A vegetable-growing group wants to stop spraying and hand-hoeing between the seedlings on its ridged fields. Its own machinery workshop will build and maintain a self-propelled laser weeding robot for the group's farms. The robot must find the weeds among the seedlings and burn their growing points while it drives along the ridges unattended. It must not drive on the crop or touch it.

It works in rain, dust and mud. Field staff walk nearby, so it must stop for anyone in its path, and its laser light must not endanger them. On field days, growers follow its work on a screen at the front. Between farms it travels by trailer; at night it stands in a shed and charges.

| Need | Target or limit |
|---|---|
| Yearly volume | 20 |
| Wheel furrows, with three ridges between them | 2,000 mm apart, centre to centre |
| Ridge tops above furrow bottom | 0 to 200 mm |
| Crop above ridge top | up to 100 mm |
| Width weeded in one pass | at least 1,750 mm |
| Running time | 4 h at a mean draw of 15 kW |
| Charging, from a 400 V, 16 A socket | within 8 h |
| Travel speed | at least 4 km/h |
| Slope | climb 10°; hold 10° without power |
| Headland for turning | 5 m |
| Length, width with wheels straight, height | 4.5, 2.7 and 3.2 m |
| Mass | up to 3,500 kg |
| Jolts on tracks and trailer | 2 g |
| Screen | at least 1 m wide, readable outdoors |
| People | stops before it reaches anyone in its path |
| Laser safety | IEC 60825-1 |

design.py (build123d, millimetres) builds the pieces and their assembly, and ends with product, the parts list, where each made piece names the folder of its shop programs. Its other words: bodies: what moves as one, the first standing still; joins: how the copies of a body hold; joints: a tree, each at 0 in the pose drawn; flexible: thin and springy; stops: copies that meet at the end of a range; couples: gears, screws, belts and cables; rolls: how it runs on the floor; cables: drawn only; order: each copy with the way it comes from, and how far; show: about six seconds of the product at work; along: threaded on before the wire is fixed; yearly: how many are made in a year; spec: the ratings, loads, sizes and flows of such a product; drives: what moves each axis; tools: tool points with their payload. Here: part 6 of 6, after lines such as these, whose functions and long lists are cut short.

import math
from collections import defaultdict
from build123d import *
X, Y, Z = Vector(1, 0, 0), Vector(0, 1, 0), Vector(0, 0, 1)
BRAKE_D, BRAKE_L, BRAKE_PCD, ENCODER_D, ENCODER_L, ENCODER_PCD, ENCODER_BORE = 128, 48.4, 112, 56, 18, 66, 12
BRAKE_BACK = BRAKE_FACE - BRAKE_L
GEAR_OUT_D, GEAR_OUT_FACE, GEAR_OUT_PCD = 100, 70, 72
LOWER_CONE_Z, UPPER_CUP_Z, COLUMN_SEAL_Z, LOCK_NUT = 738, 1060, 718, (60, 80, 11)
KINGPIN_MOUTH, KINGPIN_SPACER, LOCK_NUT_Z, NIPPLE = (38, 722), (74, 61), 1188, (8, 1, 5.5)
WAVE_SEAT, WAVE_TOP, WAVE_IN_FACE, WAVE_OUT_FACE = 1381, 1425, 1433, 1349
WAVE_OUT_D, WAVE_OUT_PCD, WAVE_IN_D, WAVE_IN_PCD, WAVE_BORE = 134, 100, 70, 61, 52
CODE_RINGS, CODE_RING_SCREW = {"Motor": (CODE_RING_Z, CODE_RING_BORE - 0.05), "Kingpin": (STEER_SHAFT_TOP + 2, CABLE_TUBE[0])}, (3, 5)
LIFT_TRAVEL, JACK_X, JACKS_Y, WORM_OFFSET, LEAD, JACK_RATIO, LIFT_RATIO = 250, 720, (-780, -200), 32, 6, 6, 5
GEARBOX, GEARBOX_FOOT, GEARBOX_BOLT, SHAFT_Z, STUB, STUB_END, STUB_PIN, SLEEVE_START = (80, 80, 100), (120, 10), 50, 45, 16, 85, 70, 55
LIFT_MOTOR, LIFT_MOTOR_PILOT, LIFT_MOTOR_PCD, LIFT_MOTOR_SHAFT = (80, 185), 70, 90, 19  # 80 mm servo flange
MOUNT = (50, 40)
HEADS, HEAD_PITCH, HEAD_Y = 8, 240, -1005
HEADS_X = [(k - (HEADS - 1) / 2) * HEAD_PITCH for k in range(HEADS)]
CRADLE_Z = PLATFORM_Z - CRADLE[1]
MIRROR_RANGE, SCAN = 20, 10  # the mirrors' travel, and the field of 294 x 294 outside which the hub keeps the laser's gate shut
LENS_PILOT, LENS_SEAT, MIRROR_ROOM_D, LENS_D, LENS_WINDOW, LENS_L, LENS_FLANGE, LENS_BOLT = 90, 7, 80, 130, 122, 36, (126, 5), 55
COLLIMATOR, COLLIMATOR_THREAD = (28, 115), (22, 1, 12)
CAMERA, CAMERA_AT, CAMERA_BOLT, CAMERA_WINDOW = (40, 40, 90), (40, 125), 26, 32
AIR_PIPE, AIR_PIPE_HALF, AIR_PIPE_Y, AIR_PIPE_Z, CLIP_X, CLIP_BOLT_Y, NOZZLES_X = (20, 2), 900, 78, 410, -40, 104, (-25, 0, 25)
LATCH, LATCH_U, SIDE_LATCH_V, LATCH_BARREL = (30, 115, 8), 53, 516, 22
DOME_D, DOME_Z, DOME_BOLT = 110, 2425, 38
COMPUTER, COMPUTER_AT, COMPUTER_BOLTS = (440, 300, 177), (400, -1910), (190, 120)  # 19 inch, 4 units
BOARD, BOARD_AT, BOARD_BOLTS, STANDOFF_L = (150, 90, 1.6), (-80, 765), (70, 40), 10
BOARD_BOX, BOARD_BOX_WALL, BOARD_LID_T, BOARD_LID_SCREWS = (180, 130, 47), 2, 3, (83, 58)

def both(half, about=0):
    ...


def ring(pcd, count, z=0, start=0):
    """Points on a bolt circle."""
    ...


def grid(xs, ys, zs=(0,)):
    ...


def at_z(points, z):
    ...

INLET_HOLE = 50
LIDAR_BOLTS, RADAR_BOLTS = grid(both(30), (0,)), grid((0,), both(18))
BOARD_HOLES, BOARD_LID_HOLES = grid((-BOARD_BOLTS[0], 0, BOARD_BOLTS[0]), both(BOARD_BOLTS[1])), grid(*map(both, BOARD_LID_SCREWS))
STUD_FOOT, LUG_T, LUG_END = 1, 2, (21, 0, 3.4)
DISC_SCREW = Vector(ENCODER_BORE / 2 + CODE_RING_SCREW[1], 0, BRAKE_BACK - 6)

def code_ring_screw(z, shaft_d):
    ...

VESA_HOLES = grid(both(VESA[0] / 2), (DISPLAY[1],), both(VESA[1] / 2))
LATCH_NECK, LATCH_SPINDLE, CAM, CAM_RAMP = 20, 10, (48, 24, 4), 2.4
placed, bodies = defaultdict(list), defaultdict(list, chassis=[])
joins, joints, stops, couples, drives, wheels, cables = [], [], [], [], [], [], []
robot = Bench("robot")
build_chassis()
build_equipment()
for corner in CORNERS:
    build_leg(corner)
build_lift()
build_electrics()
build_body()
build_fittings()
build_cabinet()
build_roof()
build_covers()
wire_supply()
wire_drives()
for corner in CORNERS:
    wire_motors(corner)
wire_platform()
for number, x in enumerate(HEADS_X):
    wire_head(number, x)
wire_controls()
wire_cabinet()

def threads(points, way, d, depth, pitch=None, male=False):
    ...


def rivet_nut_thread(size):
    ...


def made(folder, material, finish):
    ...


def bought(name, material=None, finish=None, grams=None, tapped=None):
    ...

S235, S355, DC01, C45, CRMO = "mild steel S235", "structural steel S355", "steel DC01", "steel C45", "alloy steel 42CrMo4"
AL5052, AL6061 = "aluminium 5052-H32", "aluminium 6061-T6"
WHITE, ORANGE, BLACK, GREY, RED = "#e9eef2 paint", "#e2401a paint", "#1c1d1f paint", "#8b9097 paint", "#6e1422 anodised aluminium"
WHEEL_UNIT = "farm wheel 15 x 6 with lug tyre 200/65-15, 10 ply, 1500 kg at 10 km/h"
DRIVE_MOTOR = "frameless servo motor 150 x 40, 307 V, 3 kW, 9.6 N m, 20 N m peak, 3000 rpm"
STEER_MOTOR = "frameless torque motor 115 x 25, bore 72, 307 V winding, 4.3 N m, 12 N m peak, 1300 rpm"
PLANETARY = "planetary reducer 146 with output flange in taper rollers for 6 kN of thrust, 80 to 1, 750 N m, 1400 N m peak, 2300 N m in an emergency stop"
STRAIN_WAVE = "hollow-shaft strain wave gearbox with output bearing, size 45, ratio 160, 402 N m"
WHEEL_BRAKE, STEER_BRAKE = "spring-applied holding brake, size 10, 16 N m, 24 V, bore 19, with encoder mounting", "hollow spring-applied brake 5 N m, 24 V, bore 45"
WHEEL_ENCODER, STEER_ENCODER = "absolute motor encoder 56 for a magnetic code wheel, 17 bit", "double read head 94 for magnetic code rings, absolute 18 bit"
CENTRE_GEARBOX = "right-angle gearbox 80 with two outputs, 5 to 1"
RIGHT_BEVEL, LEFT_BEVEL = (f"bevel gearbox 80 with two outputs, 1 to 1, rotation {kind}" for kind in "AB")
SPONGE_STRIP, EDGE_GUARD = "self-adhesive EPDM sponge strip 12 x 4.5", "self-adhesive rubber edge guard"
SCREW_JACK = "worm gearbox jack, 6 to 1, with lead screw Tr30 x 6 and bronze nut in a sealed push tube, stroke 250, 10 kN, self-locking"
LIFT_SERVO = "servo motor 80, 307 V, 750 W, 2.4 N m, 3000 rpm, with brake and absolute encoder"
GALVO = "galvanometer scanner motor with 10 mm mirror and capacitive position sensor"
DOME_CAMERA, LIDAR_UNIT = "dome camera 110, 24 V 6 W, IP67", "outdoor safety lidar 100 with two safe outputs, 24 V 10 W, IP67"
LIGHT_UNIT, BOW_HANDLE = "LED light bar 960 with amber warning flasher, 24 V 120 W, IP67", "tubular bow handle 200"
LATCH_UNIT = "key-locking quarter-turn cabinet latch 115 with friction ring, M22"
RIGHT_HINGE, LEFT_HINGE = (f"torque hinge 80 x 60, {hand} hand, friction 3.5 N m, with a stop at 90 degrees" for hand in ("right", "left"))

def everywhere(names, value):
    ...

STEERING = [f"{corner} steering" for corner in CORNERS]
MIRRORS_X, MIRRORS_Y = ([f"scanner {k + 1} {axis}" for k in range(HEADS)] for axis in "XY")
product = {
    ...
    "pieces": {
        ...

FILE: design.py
        "Stop collar": made("stop_collar", "free-cutting steel 11SMnPb30", "zinc steel"),
        "Lift bar": made("lift_bar", AL6061, "black anodised aluminium"),
        "Switch bar": made("switch_bar", S355, BLACK),
        "Head beam": made("head_beam", S235, BLACK),
        "Laser beam": made("laser_beam", S235, BLACK),
        "Front spine": made("front_spine", S235, BLACK),
        "Rear spine": made("rear_spine", S235, BLACK),
        "Head cradle": made("head_cradle", "aluminium 6063-T6", "#77797c anodised aluminium"),
        "Scanner housing": made("scanner_housing", AL6061, RED),
        "Scanner lid": made("scanner_lid", AL5052, RED),
        "Scanner gasket": made("scanner_gasket", "rubber EPDM", "black rubber"),
        "Air pipe": made("air_pipe", "aluminium 6063-T6", "black anodised aluminium"),
        "Sill": made("sill", S235, WHITE),
        "Head rail": made("head_rail", S235, WHITE),
        "Stile": made("stile", S235, WHITE),
        "Wide stile": made("wide_stile", S235, WHITE),
        "Rear rail": made("rear_rail", S235, WHITE),
        "Mullion": made("mullion", S235, WHITE),
        "Side post": made("side_post", S235, WHITE),
        "Front post": made("front_post", S235, WHITE),
        "Post foot": made("post_foot", S235, WHITE),
        "Roof bow": made("roof_bow", S235, WHITE),
        "Purlin": made("purlin", S235, WHITE),
        "Side skin": made("side_skin", DC01, WHITE),
        "Leg guard": made("leg_guard", DC01, "black paint"),
        "Front wall": made("front_wall", DC01, WHITE),
        "Rear wall": made("rear_wall", DC01, WHITE),
        "Roof centre": made("roof_centre", AL5052, WHITE),
        "Left roof": made("left_roof", AL5052, WHITE),
        "Right roof": made("right_roof", AL5052, WHITE),
        "Left plain door": made("left_plain_door", DC01, WHITE),
        "Right plain door": made("right_plain_door", DC01, WHITE),
        "Left vented door": made("left_vented_door", DC01, WHITE),
        "Right vented door": made("right_vented_door", DC01, WHITE),
        "Left cabinet door": made("left_cabinet_door", DC01, WHITE),
        "Right cabinet door": made("right_cabinet_door", DC01, WHITE),
        "Vent": made("vent", AL5052, "#8d9fb8 paint"),
        "Door seal": made("door_seal", "foam", "black foam"),
        "Cabinet door seal": made("cabinet_door_seal", "foam", "black foam"),
        "Left front cover": made("left_front_cover", S235, ORANGE),
        "Right front cover": made("right_front_cover", S235, ORANGE),
        "Right rear cover": made("right_rear_cover", S235, WHITE),
        "Left rear cover": made("left_rear_cover", S235, WHITE),
        "Aerial bracket": made("aerial_bracket", S235, WHITE),
        "Sensor ledge": made("sensor_ledge", S235, WHITE),
        "Dish mast": made("dish_mast", AL6061, WHITE),
        "Left cheek": made("left_cheek", DC01, WHITE),
        "Right cheek": made("right_cheek", DC01, WHITE),
        "Cheek bar": made("cheek_bar", S235, WHITE),
        "Cabinet lid": made("cabinet_lid", DC01, WHITE),
        "Cabinet face": made("cabinet_face", DC01, WHITE),
        "Cabinet floor": made("cabinet_floor", DC01, WHITE),
        "Cabinet shelf": made("cabinet_shelf", DC01, WHITE),
        "Cabinet back": made("cabinet_back", S235, WHITE),
        "Shelf rail": made("shelf_rail", S235, WHITE),
        "Cabinet mullion": made("cabinet_mullion", S235, WHITE),
        "Display upright": made("display_upright", S235, WHITE),
        "Drive panel": made("drive_panel", "galvanised steel DX51D", "zinc steel"),
        "Power panel": made("power_panel", "galvanised steel DX51D", "zinc steel"),
        "Interlock board": made("interlock_board", "FR4", "green"),
        "Tow eye": made("tow_eye", S355, BLACK),
        "Leg brace": made("leg_brace", S355, BLACK),
        "Brace lug": made("brace_lug", S355, BLACK),
        "Kingpin spacer": made("kingpin_spacer", S355, "blackened steel"),
        "Cable guard": made("cable_guard", S235, GREY),
        "Galvo lid": made("galvo_lid", AL5052, RED),
        "Galvo gasket": made("galvo_gasket", "rubber EPDM", "black rubber"),
        "Camera arm": made("camera_arm", S235, BLACK),
        "Cabinet jamb": made("cabinet_jamb", S235, WHITE),
        "Panel brace": made("panel_brace", S235, BLACK),
        "Duct plate": made("duct_plate", "galvanised steel DX51D", "zinc steel"),
        "Laser way seal": made("laser_way_seal", "rubber EPDM", "black rubber"),
        "Head way seal": made("head_way_seal", "rubber EPDM", "black rubber"),
        "Air way seal": made("air_way_seal", "rubber EPDM", "black rubber"),
        "Battery way seal": made("battery_way_seal", "rubber EPDM", "black rubber"),
        "Wheel nut": bought("ISO4032 M12", finish="blackened steel"),
        "Thin nut": bought("ISO4035 M12"),
        "Switch nut": bought("ISO4035 M12x1"),
        "Latch nut": bought(LATCH_UNIT, "zinc", "zinc steel", 12, threads([(0, 0, 0)], Z, LATCH_BARREL, 6, 1.5)),
        "Panel nut": bought("panel nut M22 x 1", "PA6", "black plastic", 3, threads([(0, 0, 0)], Z, 22, 6, 1)),
        "Inlet nut": bought("panel nut M50 x 1.5", "brass", "nickel", 45, threads([(0, 0, 0)], Z, INLET_HOLE, 6, 1.5)),
        "Rivet nut M5": bought("countersunk blind rivet nut M5, grip to 6.5", "mild steel S235", "zinc steel", 2, rivet_nut_thread(5)),
        "Rivet nut M6": bought("countersunk blind rivet nut M6, grip to 6.5", "mild steel S235", "zinc steel", 4, rivet_nut_thread(6)),
        "Rivet nut M8": bought("countersunk blind rivet nut M8, grip to 6.5", "mild steel S235", "zinc steel", 7, rivet_nut_thread(8)),
        "Rivet nut M10": bought("countersunk blind rivet nut M10, grip to 6.5", "mild steel S235", "zinc steel", 11, rivet_nut_thread(10)),
        "Clinch nut": bought("CLINCH M5"),
        "Earth stud": bought("weld stud M8 x 16, masked when the frame is coated", "mild steel S235", "copper", 6, threads([(0, 0, STUD_FOOT + 1)], Z, 8, 14, male=True)),
        "Earth nut": bought("ISO7040 M8"),
        "Earth lug": bought("crimp lug M8, 10 mm2", "copper", "tin", 4),
        "Mast washer": bought("ISO7089 M12"),
        "Wheel stud": bought("ROD M12x40", finish="blackened steel"),
        "Leg dowel": bought("ISO2338 12x40"),
        "Crown dowel": bought("ISO2338 8x24"),
        "Blade dowel": bought("ISO2338 10x28"),
        "Stop pin": bought("hardened dowel pin ISO 8734 16 m6 x 35", "bearing steel 100Cr6", "ground steel", 55),
        "Scanner dowel": bought("ISO2338 5x14"),
        "Collar pin": bought("spring pin ISO 8752 8 x 50", "spring steel", "blackened steel", 12),
        "Spring pin": bought("spring pin ISO 8752 5 x 26", "spring steel", "blackened steel", 3),
        "Drive key": bought("parallel key DIN 6885 A 6 x 6 x 16", "steel C45", "steel", 4),
        "Steering key": bought("parallel key DIN 6885 A 14 x 9 x 56", "steel C45", "steel", 52),
        "Rear bearing inner": bought("sealed ball bearing 6004-2RS C3, 20 x 42 x 12", "bearing steel 100Cr6", "ground steel", 33),
        "Rear bearing outer": bought("sealed ball bearing 6004-2RS C3, 20 x 42 x 12", "bearing steel 100Cr6", "ground steel", 36),
        "Bearing spring": bought("disc spring for ball bearings 41.5 x 25.5 x 0.5, 1.4 high when free", "spring steel", "blackened steel", 3) | {"flexible": True},
        "Front bearing inner": bought("sealed ball bearing 6005-2RS C3, 25 x 47 x 12", "bearing steel 100Cr6", "ground steel", 25),
        "Front bearing outer": bought("sealed ball bearing 6005-2RS C3, 25 x 47 x 12", "bearing steel 100Cr6", "ground steel", 55),
        "Hub bearing inner": bought("ball bearing 61836 C3, 180 x 225 x 22", "bearing steel 100Cr6", "ground steel", 950),
        "Hub bearing outer": bought("ball bearing 61836 C3, 180 x 225 x 22", "bearing steel 100Cr6", "ground steel", 1050),
        "Steering bearing inner": bought("sealed ball bearing 61810-2RS C3, 50 x 65 x 7", "bearing steel 100Cr6", "ground steel", 24),
        "Steering bearing outer": bought("sealed ball bearing 61810-2RS C3, 50 x 65 x 7", "bearing steel 100Cr6", "ground steel", 28),
        "Stub bearing inner": bought("sealed spherical roller bearing BS2-2207-2RS, 35 x 72 x 28", "bearing steel 100Cr6", "ground steel", 290),
        "Stub bearing outer": bought("sealed spherical roller bearing BS2-2207-2RS, 35 x 72 x 28", "bearing steel 100Cr6", "ground steel", 230),
        "Lower cup": bought("ISO 355 tapered roller bearing 30214 J2, greased", "bearing steel 100Cr6", "ground steel", 420),
        "Lower cone": bought("ISO 355 tapered roller bearing 30214 J2, greased", "bearing steel 100Cr6", "ground steel", 830),
        "Upper cup": bought("ISO 355 tapered roller bearing 30212 J2, greased", "bearing steel 100Cr6", "ground steel", 290),
        "Upper cone": bought("ISO 355 tapered roller bearing 30212 J2, greased", "bearing steel 100Cr6", "ground steel", 590),
        "Column seal": bought("rotary shaft seal 100 x 125 x 12, type AS, nbr", "rubber", "black rubber", 105),
        "Hub seal": bought("rotary shaft seal 190 x 225 x 12, type AS, nbr", "rubber", "black rubber", 260),
        "Lock nut": bought("lock nut KMK 12, M60 x 2, with locking device", "steel C45", "steel", 180, threads([(0, 0, 0)], Z, LOCK_NUT[0], LOCK_NUT[2], 2)),
        "Grease nipple": bought("grease nipple DIN 71412 A, M8 x 1", "mild steel S235", "zinc steel", 4, threads([(0, 0, 0)], -Z, NIPPLE[0], NIPPLE[2], NIPPLE[1], True)),
        "Guide bush": bought("flanged sintered bronze bush 30 x 38 x 44, with seats for wipers", "sintered bronze", "bronze", 130),
        "Rod wiper": bought("press-in rod wiper 30 x 35 x 3", "rubber NBR", "black rubber", 1),
        "Tube bush": bought("flanged plastic bush 32 x 36 x 16", "acetal (POM)", "#3a3d42 plastic", 6),
        "Rubber mount": bought("rubber mount 50 x 40, type B, M10", "rubber NR", "black rubber", 150, threads([(0, 0, 0)], -Z, 10, 20, male=True) + threads([(0, 0, MOUNT[1])], -Z, 10, 15)),
        "Board standoff": bought("hexagon standoff M3 x 10, male and female", "brass", "nickel", 2, threads([(0, 0, 0)], -Z, 3, 6, male=True) + threads([(0, 0, STANDOFF_L)], -Z, 3, 6)),
        "Wall grommet": bought("membrane grommet for a hole of 16, sheet 1.5, cable 5 to 7", "rubber", "black rubber", 2),
        "Roof grommet": bought("membrane grommet for a hole of 16, sheet 2, cable 5 to 7", "rubber", "black rubber", 2),
        "Bulkhead grommet": bought("open grommet for a hole of 100, sheet 1.5", "rubber", "black rubber", 16),
        "Kingpin grommet": bought("sleeve grommet with cord grip, hole 28, cable 10", "rubber", "black rubber", 12),
        "Hatch guard": bought(EDGE_GUARD, "rubber", "black rubber", 40),
        "Door sill strip": bought(SPONGE_STRIP, "foam", "black foam", 9),
        "Door jamb strip": bought(SPONGE_STRIP, "foam", "black foam", 10),
        "Cabinet door sill strip": bought(SPONGE_STRIP, "foam", "black foam", 10),
        "Cabinet door jamb strip": bought(SPONGE_STRIP, "foam", "black foam", 6),
        "Display seal": bought("self-adhesive EPDM sponge strip 12 x 3", "foam", "black foam", 22),
        "Motor socket": bought("keyed hybrid motor socket with plug, M20, 630 V 30 A, IP67", "zinc", "nickel", 110, threads([(0, 0, 0)], -Z, 20, 12, 1.5, True)),
        "Head socket": bought("keyed 17-pole socket with plug, M16, IP67", "zinc", "nickel", 45, threads([(0, 0, 0)], -Z, 16, 9, 1.5, True)),
        "Tyre": bought(WHEEL_UNIT, "rubber", "#1d1c1b rubber", 15000),
        "Rim": bought(WHEEL_UNIT, "mild steel S235", "#dfe5ee paint", 9500),
        "Drive stator": bought(DRIVE_MOTOR, "laminated silicon steel, copper", "copper", 2500),
        "Steering stator": bought(STEER_MOTOR, "laminated silicon steel, copper", "copper", 924),
        "Drive rotor": bought(DRIVE_MOTOR, "steel ring with neodymium magnets", "nickel", 1900),
        "Steering rotor": bought(STEER_MOTOR, "steel ring with neodymium magnets", "nickel", 367),
        "Reducer case": bought(PLANETARY, "steel", "blackened steel", 5600),
        "Reducer input": bought(PLANETARY, "steel", "steel", 130),
        "Reducer output": bought(PLANETARY, "steel", "steel", 2300, threads(ring(GEAR_OUT_PCD, 6, GEAR_OUT_FACE), -Z, 10, 16)),
        "Wheel brake": bought(WHEEL_BRAKE, "mild steel S235", "zinc steel", 2344, threads(ring(ENCODER_PCD, 2, BRAKE_BACK), Z, 3, 7)),
        "Wheel brake disc": bought(WHEEL_BRAKE, "steel hub, lined disc", "black linings", 255),
        "Wheel encoder": bought(WHEEL_ENCODER, "aluminium", "black plastic", 70),
        "Wheel encoder disc": bought("magnetic code wheel 30 on a set-screw hub, bore 12", "steel", "steel", 38, threads([DISC_SCREW], -X, *CODE_RING_SCREW)),
        "Wave case": bought(STRAIN_WAVE, "steel", "blackened steel", 4700),
        "Wave output": bought(STRAIN_WAVE, "steel", "steel", 2300, threads(ring(WAVE_OUT_PCD, 6, WAVE_OUT_FACE), Z, 8, 15)),
        "Wave generator": bought(STRAIN_WAVE, "steel", "steel", 900, threads(ring(WAVE_IN_PCD, 4, WAVE_IN_FACE), -Z, 4, 10)),
        "Steering brake": bought(STEER_BRAKE, "mild steel S235", "zinc steel", 620),
        "Steering encoder": bought(STEER_ENCODER, "aluminium, glass-epoxy board", "green", 160),
        "Steering brake disc": bought(STEER_BRAKE, "steel hub, lined disc", "black linings", 130),
        "Motor code ring": bought("magnetic code ring 61 on a set-screw hub, bore 43", "steel", "black magnetic rim on steel", 60, threads([code_ring_screw(*CODE_RINGS["Motor"])], -X, *CODE_RING_SCREW)),
        "Kingpin code ring": bought("magnetic code ring 61 on a set-screw hub, bore 32", "steel", "black magnetic rim on steel", 70, threads([code_ring_screw(*CODE_RINGS["Kingpin"])], -X, *CODE_RING_SCREW)),
        "Centre gearbox": bought(CENTRE_GEARBOX, "cast iron", "#3c5a8a paint", 3900, threads(ring(LIFT_MOTOR_PCD, 4, GEARBOX[2], 45), -Z, 6, 12)),
        "Centre gearbox input": bought(CENTRE_GEARBOX, "steel", "steel", 200),
        "Left bevel gearbox": bought(LEFT_BEVEL, "cast iron", "#3c5a8a paint", 3700),
        "Right bevel gearbox": bought(RIGHT_BEVEL, "cast iron", "#3c5a8a paint", 3700),
        "Centre gearbox output": bought(CENTRE_GEARBOX, "steel", "steel", 260),
        "Left bevel gearbox output": bought(LEFT_BEVEL, "steel", "steel", 260),
        "Left bevel gearbox input": bought(LEFT_BEVEL, "steel", "steel", 120),
        "Right bevel gearbox output": bought(RIGHT_BEVEL, "steel", "steel", 260),
        "Right bevel gearbox input": bought(RIGHT_BEVEL, "steel", "steel", 120),
        "Jack worm": bought(SCREW_JACK, "steel", "steel", 260),
        "Jack case": bought(SCREW_JACK, "cast iron", "#3c5a8a paint", 7400),
        "Jack screw": bought(SCREW_JACK, "steel C45", "steel", 2700),
        "Jack nut": bought(SCREW_JACK, "phosphor bronze in a steel tube", "chrome", 3100),
        "Jack wiper": bought(SCREW_JACK, "rubber NBR", "black rubber", 2),
        "Lift motor": bought(LIFT_SERVO, "aluminium, steel, copper", "black paint", 3600),
        "Lift motor shaft": bought(LIFT_SERVO, "steel", "steel", 300),
        "Limit switch": bought("inductive limit switch M12, range 8 mm on all metals, 24 V, IP67", "brass", "nickel", 30, threads([(0, 0, 0)], Z, 12, 40, 1, True)),
        "Galvanometer": bought(GALVO, "steel, aluminium", "black anodised aluminium", 190),
        "X mirror": bought(GALVO, "silicon mirror on a steel shaft", "chrome", 11),
        "Y mirror": bought(GALVO, "silicon mirror on a steel shaft", "chrome", 13),
        "Scanner driver": bought("two-axis galvanometer driver board, 24 V 3 A, XY2-100, on its posts", "glass-epoxy board", "green", 70),
        "Collimator": bought("fibre collimator, 10 mm beam, 250 W, M22 x 1", "stainless steel 304", "stainless steel", 320, threads([(0, 0, 0)], -Z, COLLIMATOR_THREAD[0], COLLIMATOR_THREAD[2], COLLIMATOR_THREAD[1], True)),
        "Scan lens": bought("flat-field scan lens f = 420, field 300 x 300, with O-ring and a screw-in protective window of 122", "glass in aluminium", "black anodised aluminium", 1100),
        "Weed camera": bought("gigabit camera with C-mount lens in an IP67 case, 24 V 4 W", "aluminium", "black anodised aluminium", 310, threads(grid((0,), both(CAMERA_BOLT)), Z, 4, 10)),
        "Leading camera": bought("gigabit camera, 12 megapixels, with C-mount lens in an IP67 case, 24 V 4 W", "aluminium", "black anodised aluminium", 310, threads(grid((0,), both(CAMERA_BOLT)), Z, 4, 10)),
        "Strobe": bought("LED strobe bar 145, 24 V 40 W, IP67, on two posts", "aluminium", "#9b9da0 anodised aluminium", 260),
        "Pipe clip": bought("stand-off pipe clip 20", "PA6", "black plastic", 18),
        "Hose coupling": bought("push-in coupling for tube and hose 20", "PA6", "black plastic", 25),
        "Pipe plug": bought("tube plug 20", "ABS", "black plastic", 3),
        "Laser": bought("water-cooled fibre-coupled diode laser in a sealed case, 200 W, 915 nm, with 307 V driver, gate and power input, and two-channel interlock", "aluminium", "#c9ccd0 paint", 14000),
        "Head hub": bought("laser, scanner, camera and strobe controller for eight heads, 24 V 60 A, IP67", "aluminium", "black anodised aluminium", 5200),
        "Servo drive": bought("servo drive 307 V DC, 15 A, 40 A peak, with brake output and safe torque off", "aluminium, electronics", "#3a3d42 paint", 2300),
        "Power unit": bought("power distribution unit 307 V 200 A, with isolator, fuses, precharge, two contactors, insulation monitor and battery management", "steel, copper", "#d9772b paint", 16000),
        "Converter": bought("DC converter 307 V to 24 V, 5 kW, with switched and fused outputs and battery buffer", "aluminium, electronics", "aluminium", 5400),
        "Safety controller": bought("two-channel safety controller, 24 V 5 W", "PC-ABS", "#e8c51c plastic", 700),
        "Radio stop receiver": bought("radio stop and remote control receiver, 24 V 3 W", "PC-ABS", "#e8c51c plastic", 400),
        "Charger": bought("on-board charger 400 V AC to 307 V DC, 11 kW, with two fans", "aluminium, electronics", "aluminium", 15000),
        "Pump": bought("self-priming coolant pump 24 V 300 W, 10 l/min at 4 bar", "stainless steel 304", "#2f5fa8 paint", 7500),
        "Tank": bought("coolant tank 55 l, filled, with level and flow switch", "HDPE", "#e6e6dc plastic", 58000),
        "Blower": bought("side-channel blower 24 V 400 W with intake filter", "aluminium", "aluminium", 8000),
        "Navigator": bought("navigation unit with two RTK receivers, inertial sensor, radio and network switch, 24 V 30 W", "aluminium, electronics", "black anodised aluminium", 2600),
        "Bus box": bought("busbar box 307 V 160 A with nine fused outlets of 25 A, and a 24 V rail, IP54", "steel, copper", "#d9772b paint", 3500),
        "Buffer battery": bought("sealed lead-acid buffer battery 24 V 18 Ah, with fuse", "steel case, cells", "#2b3440 paint", 12500),
        "Board box": bought("enclosure 180 x 130 x 47 with membrane cable entries and brass inserts, IP65", "PC", "#c9ccd0 plastic", 150, threads(at_z(BOARD_LID_HOLES, BOARD_BOX[2]), -Z, 4, 12)),
        "Board lid": bought("clear lid with gasket for enclosure 180 x 130, IP65", "PC", "clear", 85),
        "Battery pack": bought("lithium iron phosphate pack 76.8 V 230 Ah, with protection, thermistors, fuse and cell monitor on CAN", "steel case, cells", "#2b3440 paint", 135000),
        "Chiller": bought("water chiller 4 kW, 307 V DC 1.5 kW, with four fans", "steel, copper", "#c9ccd0 paint", 82000),
        "Lower fan duct": bought("round air duct 250, 193 long", "galvanised steel DX51D", "zinc steel", 950),
        "Upper fan duct": bought("round air duct 250, 173 long", "galvanised steel DX51D", "zinc steel", 850),
        "Duct seal": bought("self-adhesive EPDM sponge strip 20 x 25", "foam", "black foam", 60),
        "Filter frame": bought("self-adhesive frame 242 x 242 x 12 with slide-in filter mat G4", "ABS", "#9aa0a6 plastic", 90),
        "Computer": bought("sealed water-cooled graphics computer, 19 inch 4U, 24 V 600 W, IP65", "steel, electronics", "black paint", 16000, threads(grid(*map(both, COMPUTER_BOLTS)), Z, 6, 12)),
        "Display": bought("outdoor LED display 1146 x 904, 24 V 350 W, IP65", "aluminium, electronics", "#14161c plastic", 38000, threads(VESA_HOLES, -Y, 8, 16)),
        "Dome camera": bought(DOME_CAMERA, "aluminium", "white paint", 420, threads(grid(both(DOME_BOLT), (0,)), Z, 5, 10)),
        "Dome window": bought(DOME_CAMERA, "glass", "black glass", 40),
        "Lidar": bought(LIDAR_UNIT, "aluminium", "white paint", 760, threads(LIDAR_BOLTS, Z, 5, 10)),
        "Lidar window": bought(LIDAR_UNIT, "PC", "#6d7478 plastic", 40),
        "Side sensor": bought("ultrasonic distance sensor, 24 V, IP67", "PBT-GF30", "#6d7478 plastic", 120, threads(RADAR_BOLTS, Z, 5, 10)),
        "Fork gyro": bought("gyro wheel-angle sensor, 24 V 1 W, IP67", "PBT-GF30", "#8fc3e6 plastic", 260),
        "Whip aerial": bought("whip aerial 300, with M12 foot", "glass fibre", "#d5d8dc plastic", 140, threads([(0, 0, 0)], -Z, 12, 14, male=True)),
        "Satellite dish": bought("RTK survey antenna 140", "ASA", "white plastic", 380, threads([(0, 0, 0)], Z, 16, 18)),
        "Puck aerial": bought("mobile network puck aerial 100, with M12 foot", "ASA", "#b9bec4 plastic", 180, threads([(0, 0, 0)], -Z, 12, 14, male=True)),
        "Front light bar": bought(LIGHT_UNIT, "aluminium", "white paint", 3100),
        "Rear light bar": bought(LIGHT_UNIT, "aluminium", "black paint", 3100),
        "Light bar lens": bought(LIGHT_UNIT, "PC", "#3f4548 plastic", 100),
        "Stop button": bought("emergency stop button 22 mm, 40 mm head, twist release, 2 NC, 24 V 3 A", "PA6", "#c81e1e plastic", 70, threads([(0, 0, 0)], -Z, 22, 14, 1, True)),
        "Key switch": bought("key switch 22 mm, 2 NO, 24 V 3 A", "zinc", "chrome", 80, threads([(0, 0, 0)], -Z, 22, 14, 1, True)),
        "Emission lamp": bought("signal lamp 22 mm, 24 V 2 W, amber", "PC", "#f0a020 plastic", 50, threads([(0, 0, 0)], -Z, 22, 14, 1, True)),
        "Reset button": bought("push button 22 mm, 1 NO, 24 V 3 A", "PA6", "#2f5fa8 plastic", 40, threads([(0, 0, 0)], -Z, 22, 14, 1, True)),
        "Rear sensor": bought("ultrasonic safety sensor M22 x 1, two channels, range 2.5 m, 24 V 2 W, IP67", "PBT-GF30", "#6d7478 plastic", 50, threads([(0, 0, 0)], -Z, 22, 14, 1, True)),
        "Filler coupling": bought("self-sealing bulkhead hose coupling M22 x 1, with cap", "stainless steel 304", "steel", 140, threads([(0, 0, 0)], -Z, 22, 14, 1, True)),
        "Charging inlet": bought("charging inlet 400 V 16 A with cap, M50, IP67", "PA6", "black plastic", 260, threads([(0, 0, 0)], -Z, INLET_HOLE, 14, 1.5, True)),
        "Right hinge foot": bought(RIGHT_HINGE, "stainless steel 304", "white paint", 88),
        "Left hinge foot": bought(LEFT_HINGE, "stainless steel 304", "white paint", 88),
        "Right hinge leaf": bought(RIGHT_HINGE, "stainless steel 304", "white paint", 82),
        "Left hinge leaf": bought(LEFT_HINGE, "stainless steel 304", "white paint", 82),
        "Latch case": bought(LATCH_UNIT, "zinc", "black paint", 130, threads([(0, 0, 0)], Z, LATCH_BARREL, LATCH_NECK, 1.5, True)),
        "Latch handle": bought(LATCH_UNIT, "zinc", "black paint", 110),
        "Latch cam": bought(LATCH_UNIT, "mild steel S235", "zinc steel", 32),
        "Handle bar": bought(BOW_HANDLE, "aluminium", "white paint", 130),
        "Handle foot": bought(BOW_HANDLE, "PA6-GF30", "black plastic", 35, threads([(0, 0, 0)], -Z, 6, 18)),
        "Button screw M6x10": bought("ISO7380 M6x10"),
        "Button screw M6x16": bought("ISO7380 M6x16"),
        "Button screw M6x20": bought("ISO7380 M6x20"),
        "Button screw M6x25": bought("ISO7380 M6x25"),
        "Screw M3x6": bought("ISO4762 M3x6"),
        "Screw M3x8": bought("ISO4762 M3x8"),
        "Screw M3x10": bought("ISO4762 M3x10"),
        "Screw M3x14": bought("ISO4762 M3x14"),
        "Screw M4x12": bought("ISO4762 M4x12"),
        "Screw M4x16": bought("ISO4762 M4x16"),
        "Screw M4x45": bought("ISO4762 M4x45"),
        "Screw M4x60": bought("ISO4762 M4x60"),
        "Screw M5x10": bought("ISO4762 M5x10"),
        "Screw M5x12": bought("ISO4762 M5x12"),
        "Screw M5x16": bought("ISO4762 M5x16"),
        "Screw M5x25": bought("ISO4762 M5x25"),
        "Screw M5x45": bought("ISO4762 M5x45"),
        "Screw M5x90": bought("ISO4762 M5x90"),
        "Screw M6x12": bought("ISO4762 M6x12"),
        "Screw M6x16": bought("ISO4762 M6x16"),
        "Screw M6x20": bought("ISO4762 M6x20"),
        "Screw M6x25": bought("ISO4762 M6x25"),
        "Screw M6x35": bought("ISO4762 M6x35"),
        "Screw M6x60": bought("ISO4762 M6x60"),
        "Screw M8x12": bought("ISO4762 M8x12"),
        "Screw M8x16": bought("ISO4762 M8x16"),
        "Screw M8x20": bought("ISO4762 M8x20"),
        "Screw M8x25": bought("ISO4762 M8x25"),
        "Screw M8x30": bought("ISO4762 M8x30"),
        "Screw M10x16": bought("ISO4762 M10x16"),
        "Screw M10x25": bought("ISO4762 M10x25"),
        "Screw M10x35": bought("ISO4762 M10x35"),
        "Screw M10x45": bought("ISO4762 M10x45"),
        "Screw M12x35": bought("ISO4762 M12x35"),
        "Screw M12x40": bought("ISO4762 M12x40"),
        "Screw M16x30": bought("ISO4762 M16x30"),
        "Screw M16x40": bought("ISO4762 M16x40"),
        "Set screw M3x5": bought("ISO4026 M3x5"),
        "Tapping screw 4.8x9.5": bought("TAPPING 4.8x9.5"),
        "Tapping screw 4.8x13": bought("TAPPING 4.8x13", finish="white paint"),
        "Tapping screw 4.8x16": bought("TAPPING 4.8x16"),
    },
    "bodies": bodies,
    "joins": joins,
    "joints": joints,
    "stops": stops,
    "couples": couples,
    "drives": drives,
    "rolls": {"along": [0, -1, 0], "wheels": wheels},
    "tools": [{"on": f"Scan lens-{k + 1}", "at": [x, HEAD_Y, CRADLE_Z - LENS_L], "payload_kg": 0} for k, x in enumerate(HEADS_X)],
    # 307 V DC, 200 A fused: four packs of 76.8 V in series, by 50 mm2 cables to the power unit and its two contactors.
    #   A CAN line brings the packs' cell voltages and temperatures to its battery management, which limits the charger and reports to the navigator.
    #   Charger: 400 V 16 A from the inlet, 11 kW to the power unit. The inlet's earth has its own stud on the chassis, and a strap bonds the body;
    #     floors and panels are bare metal on steel nuts, and motors and lasers are earthed through their cables.
    #   Bus box, by two 25 mm2 cables, 55 A, 129 A peak: four wheel motors (10 A, 22 A peak), four steering motors (3 A, 8 A peak), the lift motor (3 A, 9 A peak).
    #     Each drive has a 25 A fuse and 2 x 2.5 mm2 of its own. It feeds its motor (1.5 mm2 a phase) and 24 V brake and reads its encoder through one hybrid cable;
    #     a wheel's cable runs down the hollow kingpin and through the covered groove of the crown, and the front right one also carries the fork gyro.
    #   Eight lasers in a chain, 14 A. Two chillers, 5 A each. The converter, 17 A, behind the isolator but ahead of the contactors, so 24 V stays on in a stop.
    # 24 V DC, 181 A of the converter's 208 A, from its switched and fused outputs:
    #   two computers 25 A each, display 15 A, pump 13 A, blower 17 A, two light bars 5 A each, navigator 3 A, safety controller 3 A, brakes and drive logic 17 A,
    #   head hub 53 A by two 16 mm2 cables: to each head's driver board with both galvanometers (3 A), its strobes (3.3 A) and camera, and to four leading cameras.
    #   The hub fires each laser and sets its power by a gate cable of its own, and blanks it while the mirrors jump.
    #   The navigator feeds and reads the dome camera and four aerials, and links computers, hub, drives, power unit and safety controller; the right computer drives the display.
    #   With the main battery flat, the buffer battery feeds safety controller and brakes, so that the second key switch can free the wheels for towing.
    # Stop circuit, 24 V, two channels: two stop buttons, the radio stop (on the left whip aerial), both lidars with their side sensors, and two rear sensors
    #   go to the safety controller, which stops the drives, takes their torque off, lets the brakes fall and opens the contactors, until the reset button is pressed.
    #   Through it each limit switch stops the lift toward its own end, and the tank's level and flow switches lock the lasers.
    #   Its two outputs, each through a contact of the laser key, pull two force-guided relays on the interlock board, one for each interlock channel of the lasers.
    #   It reads their break contacts back; the rear emission lamp and the front bar's amber flasher are lit unless both have dropped.
    # Coolant: tank, pump, the eight lasers, both computers, both chillers, tank; filled and sucked empty at the rear wall. Air: blower, air pipe, three nozzles at each lens.
    # Cables and hoses are tied to the frame every 300 mm and end in plugs or clamped fittings, which are not drawn
    "cables": cables,
    # Each weldment is drilled and coated after its last weld; sealant closes the drives' flanges, the floors' edges and the seams round cabinet and roof
    "order": robot.steps,
    "show": [{"move": {"lift": 200, **dict(zip(STEERING, (35, 35, -35, -35)))}, "seconds": 1.2},
             {"move": {"lift": 0, **everywhere(STEERING, 0)}, "seconds": 1.2},
             *({"move": {"roll": 400 * k, **everywhere(MIRRORS_X, SCAN * way), **everywhere(MIRRORS_Y, -SCAN * way)}, "seconds": 0.7, "steady": True}
               for k, way in enumerate((1, -1, 1, -1), 1)),
             {"move": {"lift": LIFT_TRAVEL, **everywhere(STEERING, 90), **everywhere(MIRRORS_X + MIRRORS_Y, 0)}, "seconds": 1.4}],
    "spec": {"grams": 3000000, "volts": 307, "watts": 15000, "run_hours": 4,
             "flows": [{"of": "air", "bar": 0.1, "in": [AIR_PIPE_HALF - 5, HEAD_Y + AIR_PIPE_Y, AIR_PIPE_Z],
                        "out": [HEADS_X[0], HEAD_Y + AIR_PIPE_Y - (AIR_PIPE[0] - AIR_PIPE[1]) / 2, AIR_PIPE_Z], "bore": 1.5}]},
}
